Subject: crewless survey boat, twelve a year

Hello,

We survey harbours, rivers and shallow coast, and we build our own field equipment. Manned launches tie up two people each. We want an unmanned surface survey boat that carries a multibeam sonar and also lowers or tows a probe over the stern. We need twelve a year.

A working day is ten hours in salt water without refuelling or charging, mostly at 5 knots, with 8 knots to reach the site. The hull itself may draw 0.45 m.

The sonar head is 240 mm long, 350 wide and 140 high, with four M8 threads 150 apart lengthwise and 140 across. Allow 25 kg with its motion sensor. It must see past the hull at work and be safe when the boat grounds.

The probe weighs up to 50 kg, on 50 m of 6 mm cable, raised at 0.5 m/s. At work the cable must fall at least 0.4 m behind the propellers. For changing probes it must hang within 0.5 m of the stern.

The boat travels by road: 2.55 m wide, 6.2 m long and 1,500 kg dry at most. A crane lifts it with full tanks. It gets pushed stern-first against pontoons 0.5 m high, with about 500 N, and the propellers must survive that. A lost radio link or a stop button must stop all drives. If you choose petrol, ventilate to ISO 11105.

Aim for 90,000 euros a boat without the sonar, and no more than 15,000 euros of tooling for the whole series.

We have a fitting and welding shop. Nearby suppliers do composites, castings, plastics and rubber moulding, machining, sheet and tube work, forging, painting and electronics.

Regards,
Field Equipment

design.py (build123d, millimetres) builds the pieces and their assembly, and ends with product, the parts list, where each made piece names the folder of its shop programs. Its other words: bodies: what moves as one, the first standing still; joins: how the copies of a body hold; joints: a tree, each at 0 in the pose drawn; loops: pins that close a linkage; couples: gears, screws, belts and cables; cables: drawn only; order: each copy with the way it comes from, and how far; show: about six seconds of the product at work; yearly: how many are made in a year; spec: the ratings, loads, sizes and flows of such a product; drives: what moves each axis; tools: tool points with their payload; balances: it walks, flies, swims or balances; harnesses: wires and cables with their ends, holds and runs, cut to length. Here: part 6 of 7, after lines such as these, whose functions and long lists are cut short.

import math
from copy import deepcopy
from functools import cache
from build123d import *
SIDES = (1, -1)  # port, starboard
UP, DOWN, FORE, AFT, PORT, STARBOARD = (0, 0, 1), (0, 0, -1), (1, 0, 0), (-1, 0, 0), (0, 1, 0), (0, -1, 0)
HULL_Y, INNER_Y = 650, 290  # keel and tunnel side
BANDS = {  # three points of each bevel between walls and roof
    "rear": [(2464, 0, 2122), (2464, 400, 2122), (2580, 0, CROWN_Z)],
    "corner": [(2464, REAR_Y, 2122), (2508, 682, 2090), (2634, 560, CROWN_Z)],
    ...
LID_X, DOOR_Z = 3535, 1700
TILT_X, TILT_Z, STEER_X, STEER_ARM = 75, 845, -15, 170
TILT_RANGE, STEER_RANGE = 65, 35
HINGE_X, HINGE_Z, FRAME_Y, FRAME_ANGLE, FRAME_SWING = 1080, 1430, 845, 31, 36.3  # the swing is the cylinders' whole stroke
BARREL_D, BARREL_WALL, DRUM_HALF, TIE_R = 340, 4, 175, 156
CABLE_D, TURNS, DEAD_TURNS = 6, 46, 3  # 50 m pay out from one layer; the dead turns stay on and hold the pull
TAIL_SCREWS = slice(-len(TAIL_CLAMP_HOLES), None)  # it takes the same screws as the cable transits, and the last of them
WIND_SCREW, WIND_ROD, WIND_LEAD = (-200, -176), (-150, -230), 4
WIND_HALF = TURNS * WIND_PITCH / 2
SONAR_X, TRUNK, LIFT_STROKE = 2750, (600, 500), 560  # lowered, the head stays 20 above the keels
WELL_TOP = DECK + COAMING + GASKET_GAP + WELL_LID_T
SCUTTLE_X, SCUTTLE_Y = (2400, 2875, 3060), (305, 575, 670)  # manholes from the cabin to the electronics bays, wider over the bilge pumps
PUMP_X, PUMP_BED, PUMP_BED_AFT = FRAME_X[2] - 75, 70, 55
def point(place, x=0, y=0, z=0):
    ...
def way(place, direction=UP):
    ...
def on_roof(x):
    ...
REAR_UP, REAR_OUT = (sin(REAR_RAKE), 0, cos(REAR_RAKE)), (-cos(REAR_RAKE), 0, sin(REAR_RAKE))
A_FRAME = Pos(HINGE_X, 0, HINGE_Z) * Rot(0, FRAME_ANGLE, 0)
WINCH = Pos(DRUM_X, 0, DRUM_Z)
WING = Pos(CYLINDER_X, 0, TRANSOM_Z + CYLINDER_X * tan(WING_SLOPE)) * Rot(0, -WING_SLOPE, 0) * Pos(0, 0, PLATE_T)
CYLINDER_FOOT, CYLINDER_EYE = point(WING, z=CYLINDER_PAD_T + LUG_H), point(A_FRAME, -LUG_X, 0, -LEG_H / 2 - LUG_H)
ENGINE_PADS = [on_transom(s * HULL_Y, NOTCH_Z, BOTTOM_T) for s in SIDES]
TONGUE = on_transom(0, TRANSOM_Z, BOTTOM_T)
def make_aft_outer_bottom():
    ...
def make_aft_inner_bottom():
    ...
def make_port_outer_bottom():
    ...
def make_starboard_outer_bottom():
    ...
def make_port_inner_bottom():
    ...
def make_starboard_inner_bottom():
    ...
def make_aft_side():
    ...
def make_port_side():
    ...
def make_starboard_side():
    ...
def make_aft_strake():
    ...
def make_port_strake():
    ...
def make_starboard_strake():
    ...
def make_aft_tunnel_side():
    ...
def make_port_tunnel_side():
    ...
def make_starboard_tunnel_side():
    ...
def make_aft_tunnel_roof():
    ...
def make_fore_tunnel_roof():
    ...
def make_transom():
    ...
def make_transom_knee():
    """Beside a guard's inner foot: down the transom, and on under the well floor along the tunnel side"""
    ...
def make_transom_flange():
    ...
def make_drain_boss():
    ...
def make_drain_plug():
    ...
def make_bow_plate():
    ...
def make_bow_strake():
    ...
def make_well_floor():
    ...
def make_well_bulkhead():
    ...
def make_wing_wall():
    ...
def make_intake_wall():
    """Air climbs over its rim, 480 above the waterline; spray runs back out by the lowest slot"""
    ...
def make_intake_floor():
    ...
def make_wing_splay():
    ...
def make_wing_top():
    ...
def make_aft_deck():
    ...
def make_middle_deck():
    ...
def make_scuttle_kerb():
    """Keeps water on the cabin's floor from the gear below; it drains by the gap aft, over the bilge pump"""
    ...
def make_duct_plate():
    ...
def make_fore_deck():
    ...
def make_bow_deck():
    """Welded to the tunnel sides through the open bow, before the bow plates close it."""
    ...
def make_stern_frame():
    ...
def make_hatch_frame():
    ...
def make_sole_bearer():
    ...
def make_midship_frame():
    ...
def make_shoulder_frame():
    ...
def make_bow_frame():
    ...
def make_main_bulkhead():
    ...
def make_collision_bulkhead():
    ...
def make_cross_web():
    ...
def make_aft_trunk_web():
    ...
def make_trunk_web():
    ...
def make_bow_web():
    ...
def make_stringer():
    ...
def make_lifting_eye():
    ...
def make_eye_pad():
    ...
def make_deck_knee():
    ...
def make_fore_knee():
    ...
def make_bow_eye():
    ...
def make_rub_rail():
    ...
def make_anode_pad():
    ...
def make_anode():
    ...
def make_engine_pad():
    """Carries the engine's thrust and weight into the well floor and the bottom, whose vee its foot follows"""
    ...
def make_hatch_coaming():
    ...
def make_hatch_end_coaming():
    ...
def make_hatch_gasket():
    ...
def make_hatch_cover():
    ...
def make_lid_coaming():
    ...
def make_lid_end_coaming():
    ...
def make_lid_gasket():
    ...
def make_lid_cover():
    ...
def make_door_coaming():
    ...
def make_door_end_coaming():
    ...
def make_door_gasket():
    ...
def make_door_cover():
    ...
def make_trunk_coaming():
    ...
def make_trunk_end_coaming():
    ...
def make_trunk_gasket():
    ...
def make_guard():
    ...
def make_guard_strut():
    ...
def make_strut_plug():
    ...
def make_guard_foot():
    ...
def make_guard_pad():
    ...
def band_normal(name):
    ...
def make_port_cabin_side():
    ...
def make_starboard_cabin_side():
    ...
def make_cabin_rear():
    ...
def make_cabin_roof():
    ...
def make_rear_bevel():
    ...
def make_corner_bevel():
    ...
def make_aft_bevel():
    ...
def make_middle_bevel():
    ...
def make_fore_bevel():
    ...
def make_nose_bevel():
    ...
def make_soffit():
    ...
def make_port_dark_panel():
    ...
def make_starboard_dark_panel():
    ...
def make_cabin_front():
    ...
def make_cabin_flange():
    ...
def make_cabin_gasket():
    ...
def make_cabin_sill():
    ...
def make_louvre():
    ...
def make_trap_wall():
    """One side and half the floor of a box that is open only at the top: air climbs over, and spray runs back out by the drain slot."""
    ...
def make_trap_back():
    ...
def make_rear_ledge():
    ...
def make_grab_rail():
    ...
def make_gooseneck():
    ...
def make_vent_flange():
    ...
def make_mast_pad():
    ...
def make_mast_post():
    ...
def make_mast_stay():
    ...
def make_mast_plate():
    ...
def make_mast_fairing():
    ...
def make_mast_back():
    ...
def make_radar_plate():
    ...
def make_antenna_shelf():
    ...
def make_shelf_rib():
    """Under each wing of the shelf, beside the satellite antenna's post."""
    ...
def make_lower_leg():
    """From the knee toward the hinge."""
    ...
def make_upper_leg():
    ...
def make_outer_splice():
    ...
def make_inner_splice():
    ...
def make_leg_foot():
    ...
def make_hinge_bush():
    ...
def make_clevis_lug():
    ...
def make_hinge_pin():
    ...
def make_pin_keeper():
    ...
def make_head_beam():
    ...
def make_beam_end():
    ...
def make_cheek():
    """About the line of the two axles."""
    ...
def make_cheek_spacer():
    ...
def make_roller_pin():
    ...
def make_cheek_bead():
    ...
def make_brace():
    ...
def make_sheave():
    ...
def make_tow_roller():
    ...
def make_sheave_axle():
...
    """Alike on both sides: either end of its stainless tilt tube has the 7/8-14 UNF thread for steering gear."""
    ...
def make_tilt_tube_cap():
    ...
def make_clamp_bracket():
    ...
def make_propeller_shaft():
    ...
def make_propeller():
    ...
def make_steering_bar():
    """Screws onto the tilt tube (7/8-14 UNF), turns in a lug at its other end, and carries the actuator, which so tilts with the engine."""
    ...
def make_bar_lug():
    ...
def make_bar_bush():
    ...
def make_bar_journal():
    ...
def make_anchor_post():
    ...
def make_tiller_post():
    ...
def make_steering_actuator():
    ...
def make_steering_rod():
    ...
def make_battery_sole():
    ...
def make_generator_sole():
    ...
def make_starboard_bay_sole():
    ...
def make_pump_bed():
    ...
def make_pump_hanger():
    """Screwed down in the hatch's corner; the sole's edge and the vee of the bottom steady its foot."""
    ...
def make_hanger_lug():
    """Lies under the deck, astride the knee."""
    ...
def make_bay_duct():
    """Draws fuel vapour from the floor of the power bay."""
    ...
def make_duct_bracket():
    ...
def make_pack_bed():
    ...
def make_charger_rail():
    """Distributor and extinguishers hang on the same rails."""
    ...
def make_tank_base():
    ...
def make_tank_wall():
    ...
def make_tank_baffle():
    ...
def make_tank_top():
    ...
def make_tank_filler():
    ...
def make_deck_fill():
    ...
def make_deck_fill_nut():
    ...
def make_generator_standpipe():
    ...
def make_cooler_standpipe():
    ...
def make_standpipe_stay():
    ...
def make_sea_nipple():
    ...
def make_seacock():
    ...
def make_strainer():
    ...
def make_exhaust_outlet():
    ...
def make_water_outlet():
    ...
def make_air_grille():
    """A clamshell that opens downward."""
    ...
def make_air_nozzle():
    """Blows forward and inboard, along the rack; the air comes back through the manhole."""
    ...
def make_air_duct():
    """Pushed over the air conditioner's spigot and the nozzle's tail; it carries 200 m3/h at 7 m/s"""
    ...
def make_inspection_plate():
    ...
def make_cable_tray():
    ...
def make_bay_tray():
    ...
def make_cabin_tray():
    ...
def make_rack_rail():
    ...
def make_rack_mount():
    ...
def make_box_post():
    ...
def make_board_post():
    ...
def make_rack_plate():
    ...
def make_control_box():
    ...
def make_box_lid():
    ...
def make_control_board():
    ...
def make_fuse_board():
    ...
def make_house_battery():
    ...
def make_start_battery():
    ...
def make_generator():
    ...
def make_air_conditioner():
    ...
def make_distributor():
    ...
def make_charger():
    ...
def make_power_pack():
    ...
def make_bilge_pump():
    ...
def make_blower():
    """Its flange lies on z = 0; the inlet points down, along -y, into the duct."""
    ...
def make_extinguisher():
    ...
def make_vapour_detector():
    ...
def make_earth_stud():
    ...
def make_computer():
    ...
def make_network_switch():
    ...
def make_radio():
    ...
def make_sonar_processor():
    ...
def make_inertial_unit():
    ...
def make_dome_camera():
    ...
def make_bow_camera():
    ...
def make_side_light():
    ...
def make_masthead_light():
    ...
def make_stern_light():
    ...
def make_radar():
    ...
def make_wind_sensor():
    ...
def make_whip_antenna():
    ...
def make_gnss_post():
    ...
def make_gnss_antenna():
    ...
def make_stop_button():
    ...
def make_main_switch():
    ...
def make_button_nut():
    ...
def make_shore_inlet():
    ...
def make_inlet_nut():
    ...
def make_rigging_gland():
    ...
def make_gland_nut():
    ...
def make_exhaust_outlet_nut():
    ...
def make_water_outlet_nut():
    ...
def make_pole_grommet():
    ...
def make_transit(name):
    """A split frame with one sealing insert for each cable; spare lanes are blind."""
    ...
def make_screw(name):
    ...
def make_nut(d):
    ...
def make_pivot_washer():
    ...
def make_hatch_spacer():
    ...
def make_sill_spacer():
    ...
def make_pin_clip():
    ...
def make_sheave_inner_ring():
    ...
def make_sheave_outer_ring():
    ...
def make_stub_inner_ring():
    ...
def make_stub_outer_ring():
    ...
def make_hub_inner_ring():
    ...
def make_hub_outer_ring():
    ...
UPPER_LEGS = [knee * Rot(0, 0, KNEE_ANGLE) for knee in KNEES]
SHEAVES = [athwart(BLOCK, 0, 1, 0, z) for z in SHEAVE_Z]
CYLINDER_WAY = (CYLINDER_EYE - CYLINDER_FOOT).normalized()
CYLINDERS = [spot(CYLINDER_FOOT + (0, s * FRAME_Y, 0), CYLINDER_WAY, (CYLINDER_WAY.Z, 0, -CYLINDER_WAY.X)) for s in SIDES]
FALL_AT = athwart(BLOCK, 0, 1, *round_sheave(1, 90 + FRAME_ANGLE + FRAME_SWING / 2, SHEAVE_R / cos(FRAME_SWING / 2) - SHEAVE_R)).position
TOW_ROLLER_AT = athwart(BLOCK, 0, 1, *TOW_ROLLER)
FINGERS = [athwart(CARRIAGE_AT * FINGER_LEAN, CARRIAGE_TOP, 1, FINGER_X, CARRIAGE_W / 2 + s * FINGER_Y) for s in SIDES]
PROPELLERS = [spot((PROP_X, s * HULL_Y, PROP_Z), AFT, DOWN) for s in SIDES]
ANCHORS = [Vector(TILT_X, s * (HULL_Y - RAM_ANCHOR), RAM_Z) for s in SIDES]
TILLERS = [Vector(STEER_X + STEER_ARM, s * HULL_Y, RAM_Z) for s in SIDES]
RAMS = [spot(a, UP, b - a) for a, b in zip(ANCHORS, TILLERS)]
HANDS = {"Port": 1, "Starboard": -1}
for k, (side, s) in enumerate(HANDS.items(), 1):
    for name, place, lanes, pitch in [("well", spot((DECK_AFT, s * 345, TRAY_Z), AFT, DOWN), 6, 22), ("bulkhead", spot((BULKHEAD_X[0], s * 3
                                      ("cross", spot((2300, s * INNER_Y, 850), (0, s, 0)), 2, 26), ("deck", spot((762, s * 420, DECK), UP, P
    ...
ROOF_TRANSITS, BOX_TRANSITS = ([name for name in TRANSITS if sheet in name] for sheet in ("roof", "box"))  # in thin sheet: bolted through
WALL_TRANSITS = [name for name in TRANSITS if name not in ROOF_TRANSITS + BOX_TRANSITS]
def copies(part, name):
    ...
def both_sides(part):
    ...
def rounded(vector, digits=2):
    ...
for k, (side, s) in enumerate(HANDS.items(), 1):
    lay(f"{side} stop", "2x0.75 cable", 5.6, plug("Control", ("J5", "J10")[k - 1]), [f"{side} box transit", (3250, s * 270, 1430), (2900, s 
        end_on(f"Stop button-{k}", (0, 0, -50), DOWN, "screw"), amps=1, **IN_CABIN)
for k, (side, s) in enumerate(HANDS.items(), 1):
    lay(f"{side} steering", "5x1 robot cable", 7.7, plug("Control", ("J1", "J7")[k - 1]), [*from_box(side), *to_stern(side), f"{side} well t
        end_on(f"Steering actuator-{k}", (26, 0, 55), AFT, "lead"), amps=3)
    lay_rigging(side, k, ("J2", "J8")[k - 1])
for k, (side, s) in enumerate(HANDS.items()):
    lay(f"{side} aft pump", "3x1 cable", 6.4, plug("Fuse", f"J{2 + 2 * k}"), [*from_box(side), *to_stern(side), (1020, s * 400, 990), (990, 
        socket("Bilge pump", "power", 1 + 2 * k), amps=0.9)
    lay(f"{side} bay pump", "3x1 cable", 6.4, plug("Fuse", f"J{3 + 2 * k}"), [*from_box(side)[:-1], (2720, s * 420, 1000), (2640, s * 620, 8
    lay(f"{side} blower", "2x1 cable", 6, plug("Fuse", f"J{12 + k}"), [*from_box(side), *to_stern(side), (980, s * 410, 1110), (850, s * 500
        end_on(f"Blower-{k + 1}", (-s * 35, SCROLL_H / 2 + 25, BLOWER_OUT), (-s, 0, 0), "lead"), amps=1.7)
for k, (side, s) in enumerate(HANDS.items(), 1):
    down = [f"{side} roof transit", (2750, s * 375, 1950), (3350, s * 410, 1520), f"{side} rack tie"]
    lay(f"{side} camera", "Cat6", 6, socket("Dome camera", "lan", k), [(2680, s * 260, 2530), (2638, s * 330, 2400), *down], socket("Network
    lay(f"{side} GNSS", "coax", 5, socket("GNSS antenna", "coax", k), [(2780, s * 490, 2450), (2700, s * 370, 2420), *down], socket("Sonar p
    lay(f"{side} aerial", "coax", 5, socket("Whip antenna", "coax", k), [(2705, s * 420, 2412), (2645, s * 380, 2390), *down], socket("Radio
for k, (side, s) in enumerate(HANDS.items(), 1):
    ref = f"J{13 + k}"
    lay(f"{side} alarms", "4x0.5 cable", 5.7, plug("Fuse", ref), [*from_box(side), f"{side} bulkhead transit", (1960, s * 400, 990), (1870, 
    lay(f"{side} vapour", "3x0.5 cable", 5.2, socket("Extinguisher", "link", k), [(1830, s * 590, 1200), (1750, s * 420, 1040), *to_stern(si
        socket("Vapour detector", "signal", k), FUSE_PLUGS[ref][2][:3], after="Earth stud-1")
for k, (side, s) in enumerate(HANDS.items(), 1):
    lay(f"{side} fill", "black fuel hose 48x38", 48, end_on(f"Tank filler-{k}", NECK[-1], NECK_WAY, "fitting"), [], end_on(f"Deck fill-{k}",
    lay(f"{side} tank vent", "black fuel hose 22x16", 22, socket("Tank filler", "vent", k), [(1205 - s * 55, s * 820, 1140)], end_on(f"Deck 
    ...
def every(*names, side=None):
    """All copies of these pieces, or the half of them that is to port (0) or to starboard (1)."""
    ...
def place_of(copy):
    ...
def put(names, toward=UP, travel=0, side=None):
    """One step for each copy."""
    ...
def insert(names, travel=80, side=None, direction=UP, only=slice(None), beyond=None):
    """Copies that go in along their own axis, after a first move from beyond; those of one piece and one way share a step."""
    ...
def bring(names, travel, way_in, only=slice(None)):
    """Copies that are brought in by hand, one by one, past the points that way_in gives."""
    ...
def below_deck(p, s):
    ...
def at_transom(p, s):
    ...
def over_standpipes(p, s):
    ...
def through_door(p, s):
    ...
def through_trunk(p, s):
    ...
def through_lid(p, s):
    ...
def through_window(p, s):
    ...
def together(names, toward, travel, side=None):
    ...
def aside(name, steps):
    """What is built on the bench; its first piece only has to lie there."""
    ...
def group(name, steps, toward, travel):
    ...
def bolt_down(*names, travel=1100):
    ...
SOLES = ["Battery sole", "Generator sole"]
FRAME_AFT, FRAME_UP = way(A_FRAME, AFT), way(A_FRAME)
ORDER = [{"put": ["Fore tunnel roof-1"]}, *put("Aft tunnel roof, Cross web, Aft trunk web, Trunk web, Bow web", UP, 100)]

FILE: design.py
for k, (side, s) in enumerate(HANDS.items()):
    out, stringers = (0, s, 0), every("Stringer", side=k)
    ORDER += put(f"Aft tunnel side, {side} tunnel side, Stern frame, Hatch frame, Sole bearer, Main bulkhead, Midship frame, Shoulder frame", out, 900, k)
    ORDER += put(f"{SOLES[k]}, Cable tray", AFT, 2200, k)
    if side == "Starboard":
        ORDER += [{"put": ["Starboard bay sole-1"], "path": [[-20, 0, 0], [0, 0, 200], [0, s * 100, 0], [620, 0, 0], [0, s * 900, 0]]}]
    ORDER += [{"put": every("Bay tray", side=k), "path": [[0, s * 150, 0], [150, 0, 0], [2500, s * 400, 0]]}]
    ORDER += put("Collision bulkhead, Bow frame", out, 900, k) + put(", ".join(["Pump bed", *stringers[:2]]), DOWN, 200, k) + put(stringers[2], out, 200)
    ORDER += put(f"Aft inner bottom, {side} inner bottom, Aft outer bottom, {side} outer bottom", DOWN, 700, k)
    ORDER += put(f"Aft side, {side} side, Aft strake, {side} strake", out, 500, k)
    ORDER += [{"put": [knee], "path": [[0, -s * 60, 0], [0, 0, 400]]} for knee in every("Deck knee", "Fore knee", side=k)]
    ORDER += [{"put": every("Hanger lug", side=k), "path": [[0, -s * 60, 0], [0, 0, 400]]}]
ORDER += insert("Standpipe stay", 60, direction=AFT, beyond=[0, 0, 700]) + put("Generator standpipe, Cooler standpipe, Sea nipple", UP, 1100)
ORDER += insert("Anode pad", 60) + insert("Charger rail", 30, only=slice(4, 8), beyond=[0, 0, 400])
ORDER += put("Well floor, Well bulkhead, Wing wall, Wing splay, Pack bed", UP, 700) + put("Transom", way(ENGINE_PADS[0]), 200) + insert("Engine pad")
ORDER += put("Transom knee", AFT, 500) + insert("Transom flange, Drain boss", 30)
ORDER += [{"put": [copy], "path": [[60, 0, 12], [0, 0, 700]]} for copy in every("Guard pad", "Bar lug")]
ORDER += put("Intake floor, Intake wall", UP, 550)
for k, side in enumerate(HANDS):
    ORDER += aside(f"{side} duct", put("Bay duct, Duct bracket", UP, 350, k)) + [{"put": [f"@{side} duct"], "path": [[400, 0, 0], [0, 0, 900]]}]
ORDER += put("Bow deck", UP, 300) + put("Bow plate, Bow strake, Bow eye", FORE, 200)
ORDER += put("Wing top, Aft deck, Middle deck, Fore deck, Hatch coaming, Hatch end coaming, Trunk coaming, Trunk end coaming, Scuttle kerb, Cabin sill, Rack rail, Winch seat, Clevis lug, Eye pad, Lifting eye, Cylinder pad", UP, 300)
ORDER += put("Cylinder lug", way(WING), 100, 0) + put("Rub rail", FORE, 4700) + insert("Anode, Anode screw", 60, beyond=[0, 0, -600])
for k, side in enumerate(HANDS):
    ORDER += group(f"{side} guard", put("Guard, Guard foot", FORE, 40, k) + put("Guard strut", (-0.2, 0, -1), 200, k), way(TONGUE), 100)
ORDER += insert("Guard bolt", 33, beyond=[-80, 0, 0]) + insert("Strut plug, Rigging gland", 30) + bring("Guard nut", 30, at_transom) + bring("Gland nut", 150, below_deck)
ORDER += insert("Exhaust outlet", 60, beyond=[0, 0, -800]) + insert("Water outlet", 60, only=slice(2)) + bring("Water outlet", 60, through_trunk, slice(2, 5)) + insert("Deck fill, Drain plug", 60)
ORDER += bring("Exhaust outlet nut, Water outlet nut, Deck fill nut", 150, below_deck)
ORDER += insert("Inspection plate", 30, only=slice(3)) + insert("Inspection screw", only=slice(12))
for way_in, first in ((through_trunk, 3), (below_deck, 5)):
    ORDER += bring("Inspection plate", 30, way_in, slice(first, first + 2)) + bring("Inspection screw", 30, way_in, slice(4 * first, 4 * first + 8))
for k, name in enumerate(WALL_TRANSITS):
    screws, hidden = slice(2 * k, 2 * k + 2), name.split()[1] in ("bulkhead", "power", "cross")
    ORDER += bring(name, 60, below_deck) + bring("Transit screw", 60, below_deck, screws) if hidden else insert(name, 30) + insert("Transit screw", only=screws)
for k, (side, s) in enumerate(HANDS.items()):
    ORDER += [{"put": [f"Bilge pump-{2 * k + 2}"], "path": [[0, 0, 350], [SCUTTLE_X[1] - PUMP_X, -s * 170, 0], [0, 0, 900]]}] + bring("Bilge pump screw", 150, below_deck, slice(4 * k + 2, 4 * k + 4))
    ORDER += [{"put": every("Blower", side=k), "path": [[0, 0, 25], [400, 0, 0], [0, -s * 130, 0], [0, 0, 400]]}] + insert("Air grille, Blower screw", 30, k)
    ORDER += group(f"{side} aft pump", put(f"Pump hanger, Bilge pump-{2 * k + 1}", (0, -s, 0), 100, k) + insert("Bilge pump screw", side=k, only=slice(2))
                   + insert("Vapour detector, Vapour detector screw", 30, k), UP, 1200) + insert("Hanger screw", side=k)
ORDER += bring("Extinguisher, Extinguisher screw", 150, below_deck) + bring("Seacock", 40, over_standpipes) + insert("Earth stud", 30)
for k, side in enumerate(HANDS):
    ORDER += group(f"{side} tank", put("Tank base, Tank wall, Tank baffle, Tank top, Tank filler", UP, 550, k) + insert("Filler screw", side=k), UP, 1100) + insert("Tank screw", side=k)

# Equipment goes in through the hatches and the openings under the cabin
ORDER += bolt_down("House battery", "Generator", "Start battery", "Air conditioner", "Power pack")
ORDER += put("Air duct", UP, 700) + put("Duct plate, Air nozzle", UP, 100) + insert("Duct screw, Nozzle screw")
ORDER += put("Trunk gasket", UP, 50) + insert("Hatch spacer", 20, only=slice(40, 48)) + group("sonar lift", [
    *put("Trunk cover, Pole guide", UP, 500), *insert("Pole bush, Steady bush, Steady collar, Guide screw, Pole wiper, Steady seal", 50), *together("Lift jack, Lift screw, Lift nut", UP, 100), *insert("Jack screw"),
    *group("sonar carrier", put("Sonar plate, Sonar pole, Steady pole", UP, 30) + put("Sonar head", DOWN, 30) + insert("Sonar screw") + bolt_down("Inertial unit", travel=1250), DOWN, 1200),
    *put("Crosshead", UP, 60), *insert("Crosshead screw", 45, beyond=[0, 60, -100]), *insert("Pinch screw, Pole grommet, Pole plug", 40)], UP, 700) + insert("Trunk screw")
ORDER += insert("Rack mount", 30) + put("Rack plate", UP, 50) + insert("Rack screw") + put("Control box", UP, 50)
ORDER += insert(", ".join(BOX_TRANSITS) + ", Entry screw, Entry nut, Board post, Box post", 20) + put("Control board, Fuse board", UP, 100) + insert("Board screw")
ORDER += bolt_down("Computer", "Network switch", "Radio", "Sonar processor", travel=150)

# Outboards and steering
for k in range(2):
    ORDER += [{"put": every("Clamp bracket", "Swivel bracket", "Engine leg", "Engine cowl", "Propeller shaft", side=k), "path": [rounded(way(ENGINE_PADS[k], PORT) * 60), [-80, 0, 150], [0, 0, 1300]]}]
ORDER += insert("Engine bolt, Pad bolt", 30) + bring("Engine nut", 30, at_transom) + bring("Tilt tube cap", 24, at_transom)
ORDER += insert("Propeller, Propeller nut", 100) + insert("Steering bar", 24, direction=FORE, beyond=[300, 0, 600]) + bring("Bar screw", 20, at_transom)
ORDER += bring("Bar bush, Bar journal", 50, at_transom) + bring("Journal bolt", 74, at_transom) + insert("Anchor post, Tiller post", 30)
ORDER += together("Steering actuator, Steering rod", UP, 22, 0) + together("Steering actuator, Steering rod", UP, 22, 1) + insert("Pivot washer, Anchor bolt, Tiller bolt", 20)

# Winch: it is built on its drive flange. That lies on a tube anvil, in which the gear motor hangs free, while a sleeve presses the stub's bearing on by its inner ring
ORDER += group("winch", [
    *put("Drive flange, Stub axle", STARBOARD, 40), *together("Winch motor, Winch output", PORT, 40), *insert("Output screw"), *put("Trunnion", PORT, 30), *insert("Motor screw"),
    *insert("Tie bar", 400), *insert("Tie screw", side=1), *put("Drum barrel", PORT, 450), *insert("Tail clamp", 20), *insert("Transit screw", only=TAIL_SCREWS),
    *together("Slip ring rotor, Slip ring stator", STARBOARD, 130), *insert("Rotor screw"),
    *group("starboard side", put("Starboard winch side, Bearing housing", STARBOARD, 40) + insert("Housing screw") + together("Stub inner ring, Stub outer ring", PORT, 40) + put("Screw bush-2", PORT, 30), STARBOARD, 80),
    *insert("Stay screw"),
    *aside("level wind", [*put("Wind carriage"), *insert("Wind finger, Carriage bush, Bush screw", 30), *together("Wind screw, Wind nut", PORT, 460), *insert("Carriage screw"), *put("Guide rod", STARBOARD, 180)]),
    {"put": ["@level wind"], "path": [[0, 16, 0], [-250, 0, 0]]},
    *group("idle end", put("Idle flange, Drum hub", PORT, 30) + insert("Hub screw") + together("Hub inner ring, Hub outer ring", PORT, 40) + put("Drum pulley", PORT, 30) + insert("Pulley screw"), PORT, 120),
    *insert("Tie screw", side=0), *put("Trunnion spacer", PORT, 60), {"put": ["Wound cable-1"], "in_place": "wound"},
    *put("Screw pulley", PORT, 80), *insert("Set screw"), *insert("Wind roller, Finger washer, Finger screw", 310), *put("Winch foot", DOWN, 100), *put("Winch front, Winch top", FORE, 150),
    *group("belt guard", put("Belt cover, Belt shroud, Belt post", PORT, 70) + insert("Cover screw"), PORT, 100),
    {"put": ["Wind belt-1"], "in_place": "wound"},  # an endless belt, hooked over the small pulley and rolled onto the large one
    *group("port side", put("Port winch side, Screw bush-1", STARBOARD, 30), PORT, 60), *insert("Trunnion screw, Side screw, Post screw")], UP, 200) + bring("Winch bolt", 70, through_window)

# A-frame: head and legs are screwed together and welded; then come sheaves and bushes, and the whole is pinned to the deck
HEAD = put("Head beam") + put("Beam end-1", PORT, 50) + put("Beam end-2", STARBOARD, 50) + put("Cheek", -FRAME_AFT, 100) + put("Brace", FRAME_AFT, 100) + put("Cheek bead", -FRAME_UP, 150)
for k, (side, s) in enumerate(HANDS.items()):
    HEAD += group(f"{side} leg", [
        *put("Lower leg", side=k), *put(f"Cylinder lug-{2 * k + 5}, Cylinder lug-{2 * k + 6}", -FRAME_UP, 50), *put("Inner splice, Outer splice", FRAME_AFT, 150, k),
        *insert("Knee screw", side=k, only=slice(6)), *insert("Upper leg", 100, k, AFT), *insert("Knee screw", side=k, only=slice(6, 12)),
        *put("Leg foot", -FRAME_AFT, 120, k), *insert("Foot screw", side=k)], way(UPPER_LEGS[k], PORT), 60)
HEAD += insert("Crush sleeve", 45) + insert("Head screw, Leg plug") + insert("Hinge bush", 30)
for k in range(2):
    rings = [f"Sheave inner ring-{2 * k + n}, Sheave outer ring-{2 * k + n}" for n in (1, 2)]
    HEAD += group(f"sheave {k + 1}", put("Sheave", side=k) + together(rings[0], PORT, 30) + put("Bearing spacer", STARBOARD, 50, k) + together(rings[1], STARBOARD, 30)
                  + put(f"Axle spacer-{2 * k + 1}", PORT, 30) + put(f"Axle spacer-{2 * k + 2}", STARBOARD, 30), -FRAME_AFT, 400)
    HEAD += insert("Sheave axle, Axle nut", 120, k)
HEAD += put("Cheek spacer-1", FRAME_UP, 200) + put("Cheek spacer-2", -FRAME_AFT, 400) + group("tow roller", put("Roller pin, Tow roller", PORT, 80), FRAME_AFT, 200)
ORDER += group("A-frame", HEAD + insert("Cheek screw"), UP, 600)
for k, (side, s) in enumerate(HANDS.items()):
    ORDER += group(f"{side} pin", put("Hinge pin, Pin keeper", (0, s, 0), 20, k), (0, s, 0), 90) + together("Cylinder barrel, Cylinder rod", AFT, 120, k)
ORDER += insert("Keeper screw, Cylinder pin", 60) + insert("Pin clip", 20, direction=AFT) + put("Termination", DOWN, 30) + bring("Strainer", 40, over_standpipes)

# Cabin and mast, then the covers
BEVELS = [step for name, n in zip(BANDS, map(band_normal, BANDS)) for s, copy in zip(SIDES, every(f"{name.title()} bevel")) for step in put(copy, (n.X, s * n.Y, n.Z), 200)]

ORDER += aside("cabin", [
    *put("Cabin flange", UP, 0), *put("Port dark panel, Port cabin side", PORT, 200), *put("Starboard dark panel, Starboard cabin side", STARBOARD, 200), *put("Cabin front, Soffit", FORE, 1400),
    *put("Cabin rear", AFT, 200),
    *[{"put": [copy], "path": [[0, -100, 0], [300, 0, 800]]} for copy in every("Cabin tray") + every("Charger rail")[:4]],
    *[{"put": [copy], "path": [[0, -math.copysign(100, place_of(copy).position.Y), 0], [0, 0, 500]]} for copy in every("Trap wall", "Trap back")],
    *BEVELS, *put("Cabin roof", UP, 300), *put("Lid coaming, Lid end coaming", way(on_roof(LID_X)), 60),
    *put("Door coaming, Door end coaming", REAR_OUT, 60), *insert("Rear ledge, Mast pad, Grab rail, Mast post"), *put("Antenna shelf, Mast stay, Shelf rib", FORE, 200),
    *put("Mast plate, Mast fairing, Mast back, Radar plate, Radar", UP, 100), *insert("Radar screw", 120, beyond=[900, 0, 0]),
    *[step for k, s in enumerate(SIDES) for step in insert("Side light", 20, k, beyond=[0, s * 500, 0]) + insert("Side light screw", 160, k, beyond=[0, s * 500, 0])],
    *[step for name in ("Dome camera", "Bow camera", "Masthead light", "Stern light") for step in insert(f"{name}, {name} screw", 40)],
    *put("Wind sensor, Whip antenna, GNSS post, GNSS antenna", UP, 100), *insert("Antenna screw"),
    *[step for k, side in enumerate(HANDS) for step in group(f"{side} vent", put("Vent flange, Gooseneck", UP, 20, k), AFT, 400)],
    *insert("Vent screw", 20, beyond=[-400, 0, 0]), *insert("Vent nut", 900),
    *insert("Port roof transit, Starboard roof transit, Roof screw", 30), *insert("Blanking bolt"), *insert("Roof nut, Blanking nut", 900),
    *insert("Louvre, Louvre screw", 20), *insert("Louvre nut", 80, beyond=[0, 0, -800]), *insert("Stop button, Main switch, Button nut, Shore inlet, Inlet nut", 60),
    *insert("Charger, Charger screw", 300, beyond=[0, 0, -800])])
ORDER += put("Cabin gasket", UP, 900) + insert("Sill spacer", 20) + put("@cabin", UP, 900) + bring("Cabin screw", 23, through_lid)
ORDER += bring("Distributor, Distributor screw", 130, through_door) + put("Box lid", UP, 900) + insert("Box screw")
ORDER += insert("Hatch gasket, Lid gasket", 60) + insert("Hatch spacer", 20, only=slice(32)) + insert("Hatch cover, Hatch screw, Lid cover, Lid screw", 60)
ORDER += [step for name, which in (("Door gasket", 0), ("Hatch spacer", 32), ("Door cover, Door screw", 0)) for step in insert(name, 300, only=slice(which, which + 8), beyond=[0, 1500, 0])]

BODIES = {
    "hull": [],
    "A-frame": every("Lower leg", "Upper leg", "Outer splice", "Inner splice", "Leg foot", "Hinge bush", "Head beam", "Beam end", "Cheek", "Cheek spacer", "Brace", "Sheave axle",
                     "Cheek bead", "Roller pin", "Crush sleeve", "Leg plug", "Sheave inner ring", "Axle spacer", "Bearing spacer", "Foot screw", "Knee screw", "Head screw", "Cheek screw", "Axle nut") + every("Cylinder lug", "Cylinder pin", "Pin clip", side=1),
    "upper sheave": every("Sheave", "Sheave outer ring", side=0), "lower sheave": every("Sheave", "Sheave outer ring", side=1), "tow roller": every("Tow roller"),
    "drum": every("Drive flange", "Idle flange", "Drum barrel", "Tie bar", "Wound cable", "Drum hub", "Hub outer ring", "Winch output", "Stub axle", "Stub inner ring", "Slip ring rotor",
                  "Drum pulley", "Tail clamp", *every("Transit screw")[TAIL_SCREWS], "Tie screw", "Hub screw", "Pulley screw", "Output screw", "Rotor screw"),
    "wind screw": every("Wind screw", "Screw pulley", "Set screw"),
    "level wind": every("Wind carriage", "Wind nut", "Carriage bush", "Wind finger", "Finger washer", "Finger screw", "Carriage screw", "Bush screw"),
    "tow end": every("Termination"),
    "sonar": every("Sonar pole", "Steady pole", "Sonar plate", "Sonar head", "Crosshead", "Lift nut", "Sonar screw", "Crosshead screw", "Pinch screw", "Pole grommet", "Pole plug",
                   "Inertial unit", "Inertial unit screw"),
    "lift screw": every("Lift screw"),
}


def joint(name, kind, on, moves, at, axis, span=None):
    return {"name": name, "type": kind, "on": on, "moves": moves, "at": rounded(at, 3), "axis": rounded(axis, 6)} | ({"range": list(span)} if span else {})


PAY_OUT = math.pi * (BARREL_D + CABLE_D) / 360  # mm of cable for each degree of the drum
WIND_AXIS = point(WINCH, WIND_SCREW[0], 0, WIND_SCREW[1])
JOINTS = [
    joint("A-frame", "hinge", "hull", "A-frame", A_FRAME.position, PORT, (0, FRAME_SWING)),
    joint("upper sheave", "hinge", "A-frame", "upper sheave", SHEAVES[0].position, PORT),
    joint("lower sheave", "hinge", "A-frame", "lower sheave", SHEAVES[1].position, PORT),
    joint("tow roller", "hinge", "A-frame", "tow roller", TOW_ROLLER_AT.position, PORT),
    joint("winch", "hinge", "hull", "drum", WINCH.position, PORT, (0, 360 * TURNS)),
    joint("wind screw", "hinge", "hull", "wind screw", WIND_AXIS, PORT),
    joint("level wind", "slide", "hull", "level wind", WIND_AXIS, STARBOARD, (0, round(2 * WIND_HALF, 1))),
    joint("tow cable", "cord", "A-frame", "tow end", FALL_AT, DOWN, (0, round(PAY_OUT * 360 * TURNS))),
    joint("sonar lift", "slide", "hull", "sonar", (SONAR_X, 0, WELL_TOP), DOWN, (0, LIFT_STROKE)),
    joint("lift screw", "hinge", "hull", "lift screw", (SONAR_X, 0, WELL_TOP), UP),
]
COUPLES = [
    {"follows": "wind screw", "drive": "winch", "between": ["Screw pulley-1", "Drum pulley-1"], "belt": "Wind belt-1"},
    {"follows": "level wind", "drive": "wind screw", "ratio": WIND_LEAD / 360, "between": ["Wind nut-1", "Wind screw-1"], "unit": True},
    {"follows": "tow cable", "drive": "winch", "ratio": PAY_OUT, "drum": "Wound cable-1"},
    {"follows": "lift screw", "drive": "sonar lift", "ratio": 360 / 4, "between": ["Lift screw-1", "Lift nut-1"], "unit": True},
]
DRIVES = [
    {"joint": "A-frame", "by": ["Cylinder barrel-1", "Cylinder rod-1"], "rated": 4000, "peak": 8000, "speed": 2, "brake": True},  # both cylinders, at 50 bar on an arm of 0.7 m or more; the brake is their load-holding valves
    {"joint": "winch", "by": ["Winch motor-1", "Winch output-1"], "rated": 120, "peak": 240, "speed": 190, "brake": True},  # 690 N at 0.57 m/s
    {"joint": "sonar lift", "by": ["Lift jack-1", "Lift screw-1"], "rated": 1500, "peak": 1900, "speed": 20, "brake": True},  # 30 W from 140 W; peak at the controller's limit of 7.4 A; the brake is the self-locking screw
]
LOOPS = []
for k, (side, s) in enumerate((name.lower(), s) for name, s in HANDS.items()):
    BODIES |= {
        f"{side} roller": every("Wind roller", side=1 - k),
        f"{side} barrel": every("Cylinder barrel", side=k), f"{side} piston rod": every("Cylinder rod", side=k),
        f"{side} swivel": [*every("Swivel bracket", "Tilt tube cap", "Steering bar", "Bar screw", "Bar journal", "Journal bolt", "Anchor post", "Anchor bolt", side=k), f"Pivot washer-{k + 1}"],
        f"{side} engine": [*every("Engine leg", "Engine cowl", "Tiller post", "Tiller bolt", side=k), f"Pivot washer-{k + 3}"],
        f"{side} propeller": every("Propeller shaft", "Propeller", "Propeller nut", side=k),
        f"{side} actuator": every("Steering actuator", side=k), f"{side} steering rod": every("Steering rod", side=k),
    }
    JOINTS += [
        joint(f"{side} roller", "hinge", "level wind", f"{side} roller", FINGERS[1 - k].position, way(FINGERS[1 - k])),
        joint(f"{side} cylinder foot", "hinge", "hull", f"{side} barrel", CYLINDERS[k].position, PORT, (-1, 30)),
        joint(f"{side} cylinder", "slide", f"{side} barrel", f"{side} piston rod", CYLINDERS[k].position, CYLINDER_WAY, (0, 500)),
        joint(f"{side} tilt", "hinge", "hull", f"{side} swivel", (TILT_X, s * HULL_Y, TILT_Z), PORT, (0, TILT_RANGE)) | {"after": {f"{side} steering": 0}},  # the interlock
        joint(f"{side} steering", "hinge", f"{side} swivel", f"{side} engine", (STEER_X, s * HULL_Y, TILT_Z), UP, (-STEER_RANGE, STEER_RANGE)),
        joint(f"{side} propeller", "hinge", f"{side} engine", f"{side} propeller", PROPELLERS[k].position, FORE),
        joint(f"{side} actuator eye", "hinge", f"{side} swivel", f"{side} actuator", ANCHORS[k], UP, (-6, 6)),
        joint(f"{side} actuator", "slide", f"{side} actuator", f"{side} steering rod", ANCHORS[k], way(RAMS[k], FORE), (-104, 96)),
    ]
    LOOPS += [{"between": [f"{side} piston rod", "A-frame"], "at": rounded(CYLINDER_EYE + (0, s * FRAME_Y, 0), 3), "axis": PORT},
              {"between": [f"{side} steering rod", f"{side} engine"], "at": rounded(TILLERS[k]), "axis": UP}]
    DRIVES += [{"joint": f"{side} tilt", "by": every("Clamp bracket", "Swivel bracket", side=k), "rated": 400, "peak": 600, "speed": 5, "brake": True},
               {"joint": f"{side} steering", "by": every("Steering actuator", "Steering rod", side=k), "rated": 150, "peak": 200, "speed": 15, "brake": True},
               {"joint": f"{side} propeller", "by": every("Engine leg", "Propeller shaft", side=k), "rated": 28, "peak": 35, "speed": 15000}]


if __name__ == "__main__":
    assembly = Compound(children=[
        *both_sides(make_aft_outer_bottom()),  # Aft outer bottom
        *both_sides(make_aft_inner_bottom()),  # Aft inner bottom
        Location() * make_port_outer_bottom(),  # Port outer bottom-1
        Location() * make_starboard_outer_bottom(),  # Starboard outer bottom-1
        Location() * make_port_inner_bottom(),  # Port inner bottom-1
        Location() * make_starboard_inner_bottom(),  # Starboard inner bottom-1
        *both_sides(make_aft_side()),  # Aft side
        Location() * make_port_side(),  # Port side-1
        Location() * make_starboard_side(),  # Starboard side-1
        *both_sides(make_aft_strake()),  # Aft strake
        Location() * make_port_strake(),  # Port strake-1
        Location() * make_starboard_strake(),  # Starboard strake-1
        *both_sides(make_aft_tunnel_side()),  # Aft tunnel side
        Location() * make_port_tunnel_side(),  # Port tunnel side-1
        Location() * make_starboard_tunnel_side(),  # Starboard tunnel side-1
        Location() * make_aft_tunnel_roof(),  # Aft tunnel roof-1
        Location() * make_fore_tunnel_roof(),  # Fore tunnel roof-1
        Location() * make_transom(),  # Transom-1
        Location() * make_bow_plate(),  # Bow plate-1
        Location() * make_bow_strake(),  # Bow strake-1
        Location() * make_well_floor(),  # Well floor-1
        *both_sides(make_wing_top()),  # Wing top
        *copies(make_bow_eye(), "Bow eye"),  # Bow eye
        *copies(make_anode_pad(), "Anode pad"),  # Anode pad
        *copies(make_engine_pad(), "Engine pad"),  # Engine pad
        Location() * make_rear_bevel(),  # Rear bevel-1
        *both_sides(make_corner_bevel()),  # Corner bevel
        *both_sides(make_aft_bevel()),  # Aft bevel
        *both_sides(make_middle_bevel()),  # Middle bevel
        *both_sides(make_fore_bevel()),  # Fore bevel
        Location() * make_nose_bevel(),  # Nose bevel-1
        *copies(make_pack_bed(), "Pack bed"),  # Pack bed
        Location() * make_aft_deck(),  # Aft deck-1
        Location() * make_middle_deck(),  # Middle deck-1
        Location() * make_fore_deck(),  # Fore deck-1
        Location() * make_bow_deck(),  # Bow deck-1
        Location() * make_well_bulkhead(),  # Well bulkhead-1
        *both_sides(make_wing_wall()),  # Wing wall
        *both_sides(make_wing_splay()),  # Wing splay
        *both_sides(make_scuttle_kerb()),  # Scuttle kerb
        *both_sides(make_stern_frame()),  # Stern frame
        *both_sides(make_hatch_frame()),  # Hatch frame
        *both_sides(make_midship_frame()),  # Midship frame
        *both_sides(make_shoulder_frame()),  # Shoulder frame
        *both_sides(make_bow_frame()),  # Bow frame
        *both_sides(make_sole_bearer()),  # Sole bearer
        *both_sides(make_main_bulkhead()),  # Main bulkhead
        *both_sides(make_collision_bulkhead()),  # Collision bulkhead
        *copies(make_cross_web(), "Cross web"),  # Cross web
        *copies(make_trunk_web(), "Trunk web"),  # Trunk web
        *copies(make_aft_trunk_web(), "Aft trunk web"),  # Aft trunk web
        *copies(make_transom_knee(), "Transom knee"),  # Transom knee
        *copies(make_transom_flange(), "Transom flange"),  # Transom flange
        *copies(make_drain_boss(), "Drain boss"),  # Drain boss
        *copies(make_intake_wall(), "Intake wall"),  # Intake wall
        *copies(make_intake_floor(), "Intake floor"),  # Intake floor
        *copies(make_bow_web(), "Bow web"),  # Bow web
        *copies(make_eye_pad(), "Eye pad"),  # Eye pad
        *copies(make_guard_pad(), "Guard pad"),  # Guard pad
        *copies(make_trap_wall(), "Trap wall"),  # Trap wall
        *copies(make_trap_back(), "Trap back"),  # Trap back
        *copies(make_rear_ledge(), "Rear ledge"),  # Rear ledge
        *copies(make_charger_rail(), "Charger rail"),  # Charger rail
        *copies(make_deck_knee(), "Deck knee"),  # Deck knee
        *both_sides(make_fore_knee()),  # Fore knee
        *copies(make_lifting_eye(), "Lifting eye"),  # Lifting eye
        *copies(make_hatch_cover(), "Hatch cover"),  # Hatch cover
        *copies(make_lid_cover(), "Lid cover"),  # Lid cover
        *copies(make_door_cover(), "Door cover"),  # Door cover
        Location() * make_port_cabin_side(),  # Port cabin side-1
        Location() * make_starboard_cabin_side(),  # Starboard cabin side-1
        Location() * make_cabin_rear(),  # Cabin rear-1
        Location() * make_cabin_roof(),  # Cabin roof-1
        Location() * make_soffit(),  # Soffit-1
        *copies(make_cabin_flange(), "Cabin flange"),  # Cabin flange
        *copies(make_cabin_sill(), "Cabin sill"),  # Cabin sill
        *copies(make_mast_pad(), "Mast pad"),  # Mast pad
        *copies(make_clevis_lug(), "Clevis lug"),  # Clevis lug
        *copies(make_beam_end(), "Beam end"),  # Beam end
        *copies(make_cheek(), "Cheek"),  # Cheek
        *copies(make_cylinder_lug(), "Cylinder lug"),  # Cylinder lug
        *copies(make_cylinder_pad(), "Cylinder pad"),  # Cylinder pad
        *copies(make_port_winch_side(), "Port winch side"),  # Port winch side
        *copies(make_starboard_winch_side(), "Starboard winch side"),  # Starboard winch side
        *copies(make_winch_front(), "Winch front"),  # Winch front
        *copies(make_drive_flange(), "Drive flange"),  # Drive flange
        *copies(make_idle_flange(), "Idle flange"),  # Idle flange
        *copies(make_drum_barrel(), "Drum barrel"),  # Drum barrel
        *copies(make_belt_cover(), "Belt cover"),  # Belt cover
        *copies(make_belt_shroud(), "Belt shroud"),  # Belt shroud
        Location() * make_battery_sole(),  # Battery sole-1
        Location() * make_generator_sole(),  # Generator sole-1
        Location() * make_starboard_bay_sole(),  # Starboard bay sole-1
        *copies(make_pump_bed(), "Pump bed"),  # Pump bed
        *copies(make_pump_hanger(), "Pump hanger"),  # Pump hanger
        *copies(make_hanger_lug(), "Hanger lug"),  # Hanger lug
        *copies(make_bay_duct(), "Bay duct"),  # Bay duct
        *copies(make_duct_bracket(), "Duct bracket"),  # Duct bracket
        *both_sides(make_cable_tray()),  # Cable tray
        *both_sides(make_bay_tray()),  # Bay tray
        Location() * make_cabin_tray(),  # Cabin tray-1
        Location() * make_duct_plate(),  # Duct plate-1
        Location() * make_port_dark_panel(),  # Port dark panel-1
        Location() * make_starboard_dark_panel(),  # Starboard dark panel-1
        Location() * make_cabin_front(),  # Cabin front-1
        *copies(make_mast_plate(), "Mast plate"),  # Mast plate
        *copies(make_mast_fairing(), "Mast fairing"),  # Mast fairing
        *copies(make_mast_back(), "Mast back"),  # Mast back
        *copies(make_radar_plate(), "Radar plate"),  # Radar plate
        *copies(make_louvre(), "Louvre"),  # Louvre
        *copies(make_antenna_shelf(), "Antenna shelf"),  # Antenna shelf
        *copies(make_shelf_rib(), "Shelf rib"),  # Shelf rib
        *copies(make_outer_splice(), "Outer splice"),  # Outer splice
        *copies(make_inner_splice(), "Inner splice"),  # Inner splice
        *copies(make_trunk_cover(), "Trunk cover"),  # Trunk cover
        *copies(make_sonar_plate(), "Sonar plate"),  # Sonar plate
        *copies(make_crosshead(), "Crosshead"),  # Crosshead
        *copies(make_tank_base(), "Tank base"),  # Tank base
        *copies(make_tank_wall(), "Tank wall"),  # Tank wall
        *copies(make_tank_baffle(), "Tank baffle"),  # Tank baffle
        *copies(make_tank_top(), "Tank top"),  # Tank top
        Location() * make_rack_plate(),  # Rack plate-1
        *copies(make_control_box(), "Control box"),  # Control box
        *copies(make_box_lid(), "Box lid"),  # Box lid
        *copies(make_stringer(), "Stringer"),  # Stringer
        *copies(make_hatch_coaming(), "Hatch coaming"),  # Hatch coaming
        *copies(make_hatch_end_coaming(), "Hatch end coaming"),  # Hatch end coaming
        *copies(make_lid_coaming(), "Lid coaming"),  # Lid coaming
        *copies(make_lid_end_coaming(), "Lid end coaming"),  # Lid end coaming
        *copies(make_door_coaming(), "Door coaming"),  # Door coaming
        *copies(make_door_end_coaming(), "Door end coaming"),  # Door end coaming
        *copies(make_trunk_coaming(), "Trunk coaming"),  # Trunk coaming
        *copies(make_trunk_end_coaming(), "Trunk end coaming"),  # Trunk end coaming
        *copies(make_lower_leg(), "Lower leg"),  # Lower leg
        *copies(make_upper_leg(), "Upper leg"),  # Upper leg
        *copies(make_leg_foot(), "Leg foot"),  # Leg foot
        *copies(make_head_beam(), "Head beam"),  # Head beam
        *copies(make_brace(), "Brace"),  # Brace
        *copies(make_winch_seat(), "Winch seat"),  # Winch seat
        *copies(make_winch_foot(), "Winch foot"),  # Winch foot
        *copies(make_winch_top(), "Winch top"),  # Winch top
        *copies(make_rack_rail(), "Rack rail"),  # Rack rail
        *copies(make_sea_nipple(), "Sea nipple"),  # Sea nipple
        *copies(make_generator_standpipe(), "Generator standpipe"),  # Generator standpipe
        *copies(make_cooler_standpipe(), "Cooler standpipe"),  # Cooler standpipe
        *copies(make_standpipe_stay(), "Standpipe stay"),  # Standpipe stay
        *copies(make_grab_rail(), "Grab rail"),  # Grab rail
        *copies(make_mast_post(), "Mast post"),  # Mast post
        *copies(make_mast_stay(), "Mast stay"),  # Mast stay
        *copies(make_cheek_spacer(), "Cheek spacer"),  # Cheek spacer
        *copies(make_cheek_bead(), "Cheek bead"),  # Cheek bead
        *copies(make_roller_pin(), "Roller pin"),  # Roller pin
        *copies(make_tow_roller(), "Tow roller"),  # Tow roller
        *copies(make_belt_post(), "Belt post"),  # Belt post
        *copies(make_crush_sleeve(), "Crush sleeve"),  # Crush sleeve
        *copies(make_tie_bar(), "Tie bar"),  # Tie bar
        *copies(make_drum_hub(), "Drum hub"),  # Drum hub
        *copies(make_trunnion(), "Trunnion"),  # Trunnion
        *copies(make_trunnion_spacer(), "Trunnion spacer"),  # Trunnion spacer
        *copies(make_bearing_housing(), "Bearing housing"),  # Bearing housing
        *copies(make_wind_carriage(), "Wind carriage"),  # Wind carriage
        *copies(make_pole_guide(), "Pole guide"),  # Pole guide
        *copies(make_sonar_pole(), "Sonar pole"),  # Sonar pole
        *copies(make_steady_pole(), "Steady pole"),  # Steady pole
        *copies(make_steady_bush(), "Steady bush"),  # Steady bush
        *copies(make_steady_collar(), "Steady collar"),  # Steady collar
        *copies(make_steering_bar(), "Steering bar"),  # Steering bar
        *copies(make_bar_lug(), "Bar lug"),  # Bar lug
        *copies(make_bar_bush(), "Bar bush"),  # Bar bush
        *copies(make_bar_journal(), "Bar journal"),  # Bar journal
        *copies(make_gnss_post(), "GNSS post"),  # GNSS post
        *copies(make_guard(), "Guard"),  # Guard
        *copies(make_guard_strut(), "Guard strut"),  # Guard strut
        *copies(make_guard_foot(), "Guard foot"),  # Guard foot
        *copies(make_gooseneck(), "Gooseneck"),  # Gooseneck
        *copies(make_vent_flange(), "Vent flange"),  # Vent flange
        *copies(make_hinge_pin(), "Hinge pin"),  # Hinge pin
        *copies(make_pin_keeper(), "Pin keeper"),  # Pin keeper
        *copies(make_sheave_axle(), "Sheave axle"),  # Sheave axle
        *copies(make_axle_spacer(), "Axle spacer"),  # Axle spacer
        *copies(make_bearing_spacer(), "Bearing spacer"),  # Bearing spacer
        *copies(make_cylinder_pin(), "Cylinder pin"),  # Cylinder pin
        *copies(make_stub_axle(), "Stub axle"),  # Stub axle
        *copies(make_guide_rod(), "Guide rod"),  # Guide rod
        *copies(make_wind_finger(), "Wind finger"),  # Wind finger
        *copies(make_wind_roller(), "Wind roller"),  # Wind roller
        *copies(make_anchor_post(), "Anchor post"),  # Anchor post
        *copies(make_tiller_post(), "Tiller post"),  # Tiller post
        *copies(make_hinge_bush(), "Hinge bush"),  # Hinge bush
        *copies(make_carriage_bush(), "Carriage bush"),  # Carriage bush
        *copies(make_screw_bush(), "Screw bush"),  # Screw bush
        *copies(make_pole_bush(), "Pole bush"),  # Pole bush
        *copies(make_sheave(), "Sheave"),  # Sheave
        *copies(make_hatch_gasket(), "Hatch gasket"),  # Hatch gasket
        *copies(make_lid_gasket(), "Lid gasket"),  # Lid gasket
        *copies(make_door_gasket(), "Door gasket"),  # Door gasket
        *copies(make_trunk_gasket(), "Trunk gasket"),  # Trunk gasket
        *copies(make_cabin_gasket(), "Cabin gasket"),  # Cabin gasket
        *copies(make_control_board(), "Control board"),  # Control board
        *copies(make_fuse_board(), "Fuse board"),  # Fuse board
        Location() * make_rub_rail(),  # Rub rail-1
        *copies(make_strut_plug(), "Strut plug"),  # Strut plug
        *copies(make_leg_plug(), "Leg plug"),  # Leg plug
        *copies(make_hatch_spacer(), "Hatch spacer"),  # Hatch spacer
        *copies(make_sill_spacer(), "Sill spacer"),  # Sill spacer
        *copies(make_anode(), "Anode"),  # Anode
        *copies(make_clamp_bracket(), "Clamp bracket"),  # Clamp bracket
        *copies(make_swivel_bracket(), "Swivel bracket"),  # Swivel bracket
        *copies(make_engine_leg(), "Engine leg"),  # Engine leg
        *copies(make_engine_cowl(), "Engine cowl"),  # Engine cowl
        *copies(make_propeller_shaft(), "Propeller shaft"),  # Propeller shaft
        *copies(make_tilt_tube_cap(), "Tilt tube cap"),  # Tilt tube cap
        *copies(make_propeller(), "Propeller"),  # Propeller
        *copies(make_steering_actuator(), "Steering actuator"),  # Steering actuator
        *copies(make_steering_rod(), "Steering rod"),  # Steering rod
        *copies(make_cylinder_barrel(), "Cylinder barrel"),  # Cylinder barrel
        *copies(make_cylinder_rod(), "Cylinder rod"),  # Cylinder rod
        *copies(make_winch_motor(), "Winch motor"),  # Winch motor
        *copies(make_winch_output(), "Winch output"),  # Winch output
        *copies(make_slip_ring_stator(), "Slip ring stator"),  # Slip ring stator
        *copies(make_slip_ring_rotor(), "Slip ring rotor"),  # Slip ring rotor
        *copies(make_hub_inner_ring(), "Hub inner ring"),  # Hub inner ring
        *copies(make_hub_outer_ring(), "Hub outer ring"),  # Hub outer ring
        *copies(make_drum_pulley(), "Drum pulley"),  # Drum pulley
        *copies(make_screw_pulley(), "Screw pulley"),  # Screw pulley
        *copies(make_wind_belt(), "Wind belt"),  # Wind belt
        *copies(make_wind_screw(), "Wind screw"),  # Wind screw

        *copies(make_wind_nut(), "Wind nut"),  # Wind nut
        *copies(make_wound_cable(), "Wound cable"),  # Wound cable
        *copies(make_termination(), "Termination"),  # Termination
        *copies(make_lift_jack(), "Lift jack"),  # Lift jack
        *copies(make_lift_screw(), "Lift screw"),  # Lift screw
        *copies(make_lift_nut(), "Lift nut"),  # Lift nut
        *copies(make_pole_wiper(), "Pole wiper"),  # Pole wiper
        *copies(make_steady_seal(), "Steady seal"),  # Steady seal
        *copies(make_pole_plug(), "Pole plug"),  # Pole plug
        *copies(make_tail_clamp(), "Tail clamp"),  # Tail clamp
        *copies(make_sonar_head(), "Sonar head"),  # Sonar head
        *copies(make_transit("Front box transit"), "Front box transit"),  # Front box transit
        *copies(make_transit("Port well transit"), "Port well transit"),  # Port well transit
        *copies(make_transit("Port bulkhead transit"), "Port bulkhead transit"),  # Port bulkhead transit
        *copies(make_transit("Port power transit"), "Port power transit"),  # Port power transit
        *copies(make_transit("Port cross transit"), "Port cross transit"),  # Port cross transit
        *copies(make_transit("Port deck transit"), "Port deck transit"),  # Port deck transit
        *copies(make_transit("Port roof transit"), "Port roof transit"),  # Port roof transit
        *copies(make_transit("Port box transit"), "Port box transit"),  # Port box transit
        *copies(make_transit("Port floor transit"), "Port floor transit"),  # Port floor transit
        *copies(make_transit("Starboard well transit"), "Starboard well transit"),  # Starboard well transit
        *copies(make_transit("Starboard bulkhead transit"), "Starboard bulkhead transit"),  # Starboard bulkhead transit
        *copies(make_transit("Starboard power transit"), "Starboard power transit"),  # Starboard power transit
        *copies(make_transit("Starboard cross transit"), "Starboard cross transit"),  # Starboard cross transit
        *copies(make_transit("Starboard deck transit"), "Starboard deck transit"),  # Starboard deck transit
        *copies(make_transit("Starboard roof transit"), "Starboard roof transit"),  # Starboard roof transit
        *copies(make_transit("Starboard box transit"), "Starboard box transit"),  # Starboard box transit
        *copies(make_transit("Starboard floor transit"), "Starboard floor transit"),  # Starboard floor transit
        *copies(make_house_battery(), "House battery"),  # House battery
        *copies(make_start_battery(), "Start battery"),  # Start battery
        *copies(make_generator(), "Generator"),  # Generator
        *copies(make_air_conditioner(), "Air conditioner"),  # Air conditioner
        *copies(make_distributor(), "Distributor"),  # Distributor
        *copies(make_charger(), "Charger"),  # Charger
        *copies(make_power_pack(), "Power pack"),  # Power pack
        *copies(make_bilge_pump(), "Bilge pump"),  # Bilge pump
        *copies(make_blower(), "Blower"),  # Blower
        *copies(make_extinguisher(), "Extinguisher"),  # Extinguisher
        *copies(make_vapour_detector(), "Vapour detector"),  # Vapour detector
        *copies(make_earth_stud(), "Earth stud"),  # Earth stud
        *copies(make_computer(), "Computer"),  # Computer
        *copies(make_network_switch(), "Network switch"),  # Network switch
        *copies(make_radio(), "Radio"),  # Radio
        *copies(make_sonar_processor(), "Sonar processor"),  # Sonar processor
        *copies(make_inertial_unit(), "Inertial unit"),  # Inertial unit
        *copies(make_dome_camera(), "Dome camera"),  # Dome camera
        *copies(make_bow_camera(), "Bow camera"),  # Bow camera
        *copies(make_side_light(), "Side light"),  # Side light
        *copies(make_masthead_light(), "Masthead light"),  # Masthead light
        *copies(make_radar(), "Radar"),  # Radar
        *copies(make_wind_sensor(), "Wind sensor"),  # Wind sensor
        *copies(make_whip_antenna(), "Whip antenna"),  # Whip antenna
        *copies(make_gnss_antenna(), "GNSS antenna"),  # GNSS antenna
        *copies(make_stop_button(), "Stop button"),  # Stop button
        *copies(make_button_nut(), "Button nut"),  # Button nut
        *copies(make_shore_inlet(), "Shore inlet"),  # Shore inlet
        *copies(make_inlet_nut(), "Inlet nut"),  # Inlet nut
        *copies(make_rigging_gland(), "Rigging gland"),  # Rigging gland
        *copies(make_gland_nut(), "Gland nut"),  # Gland nut
        *copies(make_pole_grommet(), "Pole grommet"),  # Pole grommet
        *copies(make_tank_filler(), "Tank filler"),  # Tank filler
        *copies(make_seacock(), "Seacock"),  # Seacock
        *copies(make_strainer(), "Strainer"),  # Strainer
        *copies(make_drain_plug(), "Drain plug"),  # Drain plug
        *copies(make_exhaust_outlet(), "Exhaust outlet"),  # Exhaust outlet
        *copies(make_exhaust_outlet_nut(), "Exhaust outlet nut"),  # Exhaust outlet nut
        *copies(make_air_grille(), "Air grille"),  # Air grille
        *copies(make_water_outlet(), "Water outlet"),  # Water outlet
        *copies(make_water_outlet_nut(), "Water outlet nut"),  # Water outlet nut
        *copies(make_deck_fill(), "Deck fill"),  # Deck fill
        *copies(make_deck_fill_nut(), "Deck fill nut"),  # Deck fill nut
        *copies(make_air_nozzle(), "Air nozzle"),  # Air nozzle
        *copies(make_air_duct(), "Air duct"),  # Air duct
        *copies(make_inspection_plate(), "Inspection plate"),  # Inspection plate
        *copies(make_main_switch(), "Main switch"),  # Main switch
        *copies(make_stern_light(), "Stern light"),  # Stern light
        *copies(make_rack_mount(), "Rack mount"),  # Rack mount
        *copies(make_box_post(), "Box post"),  # Box post
        *copies(make_board_post(), "Board post"),  # Board post
        *copies(make_pivot_washer(), "Pivot washer"),  # Pivot washer
        *copies(make_pin_clip(), "Pin clip"),  # Pin clip
        *copies(make_sheave_inner_ring(), "Sheave inner ring"),  # Sheave inner ring
        *copies(make_sheave_outer_ring(), "Sheave outer ring"),  # Sheave outer ring
        *copies(make_stub_inner_ring(), "Stub inner ring"),  # Stub inner ring
        *copies(make_stub_outer_ring(), "Stub outer ring"),  # Stub outer ring
        *copies(make_screw("ISO4762 M8x25"), "Anode screw"),  # Anode screw
        *copies(make_screw("ISO4017 M10x30"), "Guard bolt"),  # Guard bolt
        *copies(make_nut(10), "Guard nut"),  # Guard nut
        *copies(make_screw("ISO4017 M8x20"), "Cabin screw"),  # Cabin screw
        *copies(make_screw("ISO7380 M5x50"), "Louvre screw"),  # Louvre screw
        *copies(make_nut(5), "Louvre nut"),  # Louvre nut
        *copies(make_screw("ISO7380 M5x16"), "Vent screw"),  # Vent screw
        *copies(make_nut(5), "Vent nut"),  # Vent nut
        *copies(make_screw("ISO7380 M8x16"), "Foot screw"),  # Foot screw
        *copies(make_screw("ISO7380 M8x12"), "Knee screw"),  # Knee screw
        *copies(make_screw("ISO7380 M8x50"), "Head screw"),  # Head screw
        *copies(make_screw("ISO4017 M8x16"), "Keeper screw"),  # Keeper screw
        *copies(make_screw("ISO7380 M8x20"), "Cheek screw"),  # Cheek screw
        *copies(make_nut(20), "Axle nut"),  # Axle nut
        *copies(make_screw("ISO4017 M12x35"), "Winch bolt"),  # Winch bolt
        *copies(make_screw("ISO7380 M6x20"), "Side screw"),  # Side screw
        *copies(make_screw("ISO7380 M8x20"), "Tie screw"),  # Tie screw
        *copies(make_screw("ISO4762 M6x20"), "Hub screw"),  # Hub screw
        *copies(make_screw("ISO4762 M6x35"), "Pulley screw"),  # Pulley screw
        *copies(make_screw("ISO4762 M6x20"), "Motor screw"),  # Motor screw
        *copies(make_screw("ISO4762 M6x25"), "Trunnion screw"),  # Trunnion screw
        *copies(make_screw("ISO4762 M6x25"), "Output screw"),  # Output screw
        *copies(make_screw("ISO7380 M6x16"), "Housing screw"),  # Housing screw
        *copies(make_screw("ISO7380 M8x20"), "Post screw"),  # Post screw
        *copies(make_screw("ISO7380 M8x16"), "Cover screw"),  # Cover screw
        *copies(make_screw("ISO7380 M6x20"), "Stay screw"),  # Stay screw
        *copies(make_screw("ISO4026 M6x10"), "Set screw"),  # Set screw
        *copies(make_screw("ISO4026 M6x10"), "Rotor screw"),  # Rotor screw
        *copies(make_screw("ISO4762 M5x20"), "Carriage screw"),  # Carriage screw
        *copies(make_screw("ISO4026 M5x8"), "Bush screw"),  # Bush screw
        *copies(make_screw("ISO4026 M5x8"), "Guide screw"),  # Guide screw
        *copies(make_screw("ISO4026 M8x16"), "Bar screw"),  # Bar screw
        *copies(make_screw("ISO4762 M8x25"), "Sonar screw"),  # Sonar screw
        *copies(make_screw("ISO4762 M8x20"), "Jack screw"),  # Jack screw
        *copies(make_screw("ISO4762 M5x20"), "Crosshead screw"),  # Crosshead screw
        *copies(make_screw("ISO4762 M8x70"), "Pinch screw"),  # Pinch screw
        *copies(make_screw("ISO4017 M12x55"), "Engine bolt"),  # Engine bolt
        *copies(make_nut(12), "Engine nut"),  # Engine nut
        *copies(make_screw("ISO4017 M12x30"), "Pad bolt"),  # Pad bolt
        *copies(make_nut(12), "Propeller nut"),  # Propeller nut
        *copies(make_screw("ISO4017 M10x70"), "Anchor bolt"),  # Anchor bolt
        *copies(make_screw("ISO4017 M10x40"), "Tiller bolt"),  # Tiller bolt
        *copies(make_screw("ISO7380 M6x20"), "Hatch screw"),  # Hatch screw
        *copies(make_screw("ISO7380 M6x20"), "Lid screw"),  # Lid screw
        *copies(make_screw("ISO7380 M6x20"), "Door screw"),  # Door screw
        *copies(make_screw("ISO4762 M6x30"), "Trunk screw"),  # Trunk screw
        *copies(make_screw("ISO4762 M8x16"), "House battery screw"),  # House battery screw
        *copies(make_screw("ISO4762 M6x16"), "Start battery screw"),  # Start battery screw
        *copies(make_screw("ISO4762 M8x16"), "Generator screw"),  # Generator screw
        *copies(make_screw("ISO4762 M6x16"), "Air conditioner screw"),  # Air conditioner screw
        *copies(make_screw("ISO4762 M6x16"), "Distributor screw"),  # Distributor screw
        *copies(make_screw("ISO4762 M6x16"), "Charger screw"),  # Charger screw
        *copies(make_screw("ISO7380 M5x16"), "Blower screw"),  # Blower screw
        *copies(make_screw("ISO4762 M8x16"), "Hanger screw"),  # Hanger screw
        *copies(make_screw("ISO4762 M6x16"), "Extinguisher screw"),  # Extinguisher screw
        *copies(make_screw("ISO4762 M5x12"), "Vapour detector screw"),  # Vapour detector screw
        *copies(make_screw("ISO4762 M8x16"), "Power pack screw"),  # Power pack screw
        *copies(make_screw("ISO4762 M5x12"), "Bilge pump screw"),  # Bilge pump screw
        *copies(make_screw("ISO4762 M5x12"), "Computer screw"),  # Computer screw
        *copies(make_screw("ISO4762 M5x12"), "Network switch screw"),  # Network switch screw
        *copies(make_screw("ISO4762 M5x12"), "Radio screw"),  # Radio screw
        *copies(make_screw("ISO4762 M5x12"), "Sonar processor screw"),  # Sonar processor screw
        *copies(make_screw("ISO4762 M5x12"), "Inertial unit screw"),  # Inertial unit screw
        *copies(make_screw("ISO4762 M5x12"), "Dome camera screw"),  # Dome camera screw
        *copies(make_screw("ISO4762 M5x12"), "Bow camera screw"),  # Bow camera screw
        *copies(make_screw("ISO4762 M5x12"), "Side light screw"),  # Side light screw
        *copies(make_screw("ISO4762 M5x12"), "Masthead light screw"),  # Masthead light screw
        *copies(make_screw("ISO4762 M8x16"), "Tank screw"),  # Tank screw
        *copies(make_screw("ISO4762 M5x12"), "Filler screw"),  # Filler screw
        *copies(make_screw("ISO4762 M8x16"), "Rack screw"),  # Rack screw
        *copies(make_screw("ISO4762 M3x8"), "Board screw"),  # Board screw
        *copies(make_screw("ISO7380 M5x10"), "Box screw"),  # Box screw
        *copies(make_screw("ISO4017 M8x20"), "Radar screw"),  # Radar screw
        *copies(make_screw("ISO7380 M8x20"), "Antenna screw"),  # Antenna screw
        *copies(make_screw("ISO4762 M5x25"), "Roof screw"),  # Roof screw
        *copies(make_nut(5), "Roof nut"),  # Roof nut
        *copies(make_screw("ISO4762 M4x20"), "Transit screw"),  # Transit screw
        *copies(make_screw("ISO4762 M5x25"), "Entry screw"),  # Entry screw
        *copies(make_nut(5), "Entry nut"),  # Entry nut
        *copies(make_screw("ISO4017 M10x20"), "Blanking bolt"),  # Blanking bolt
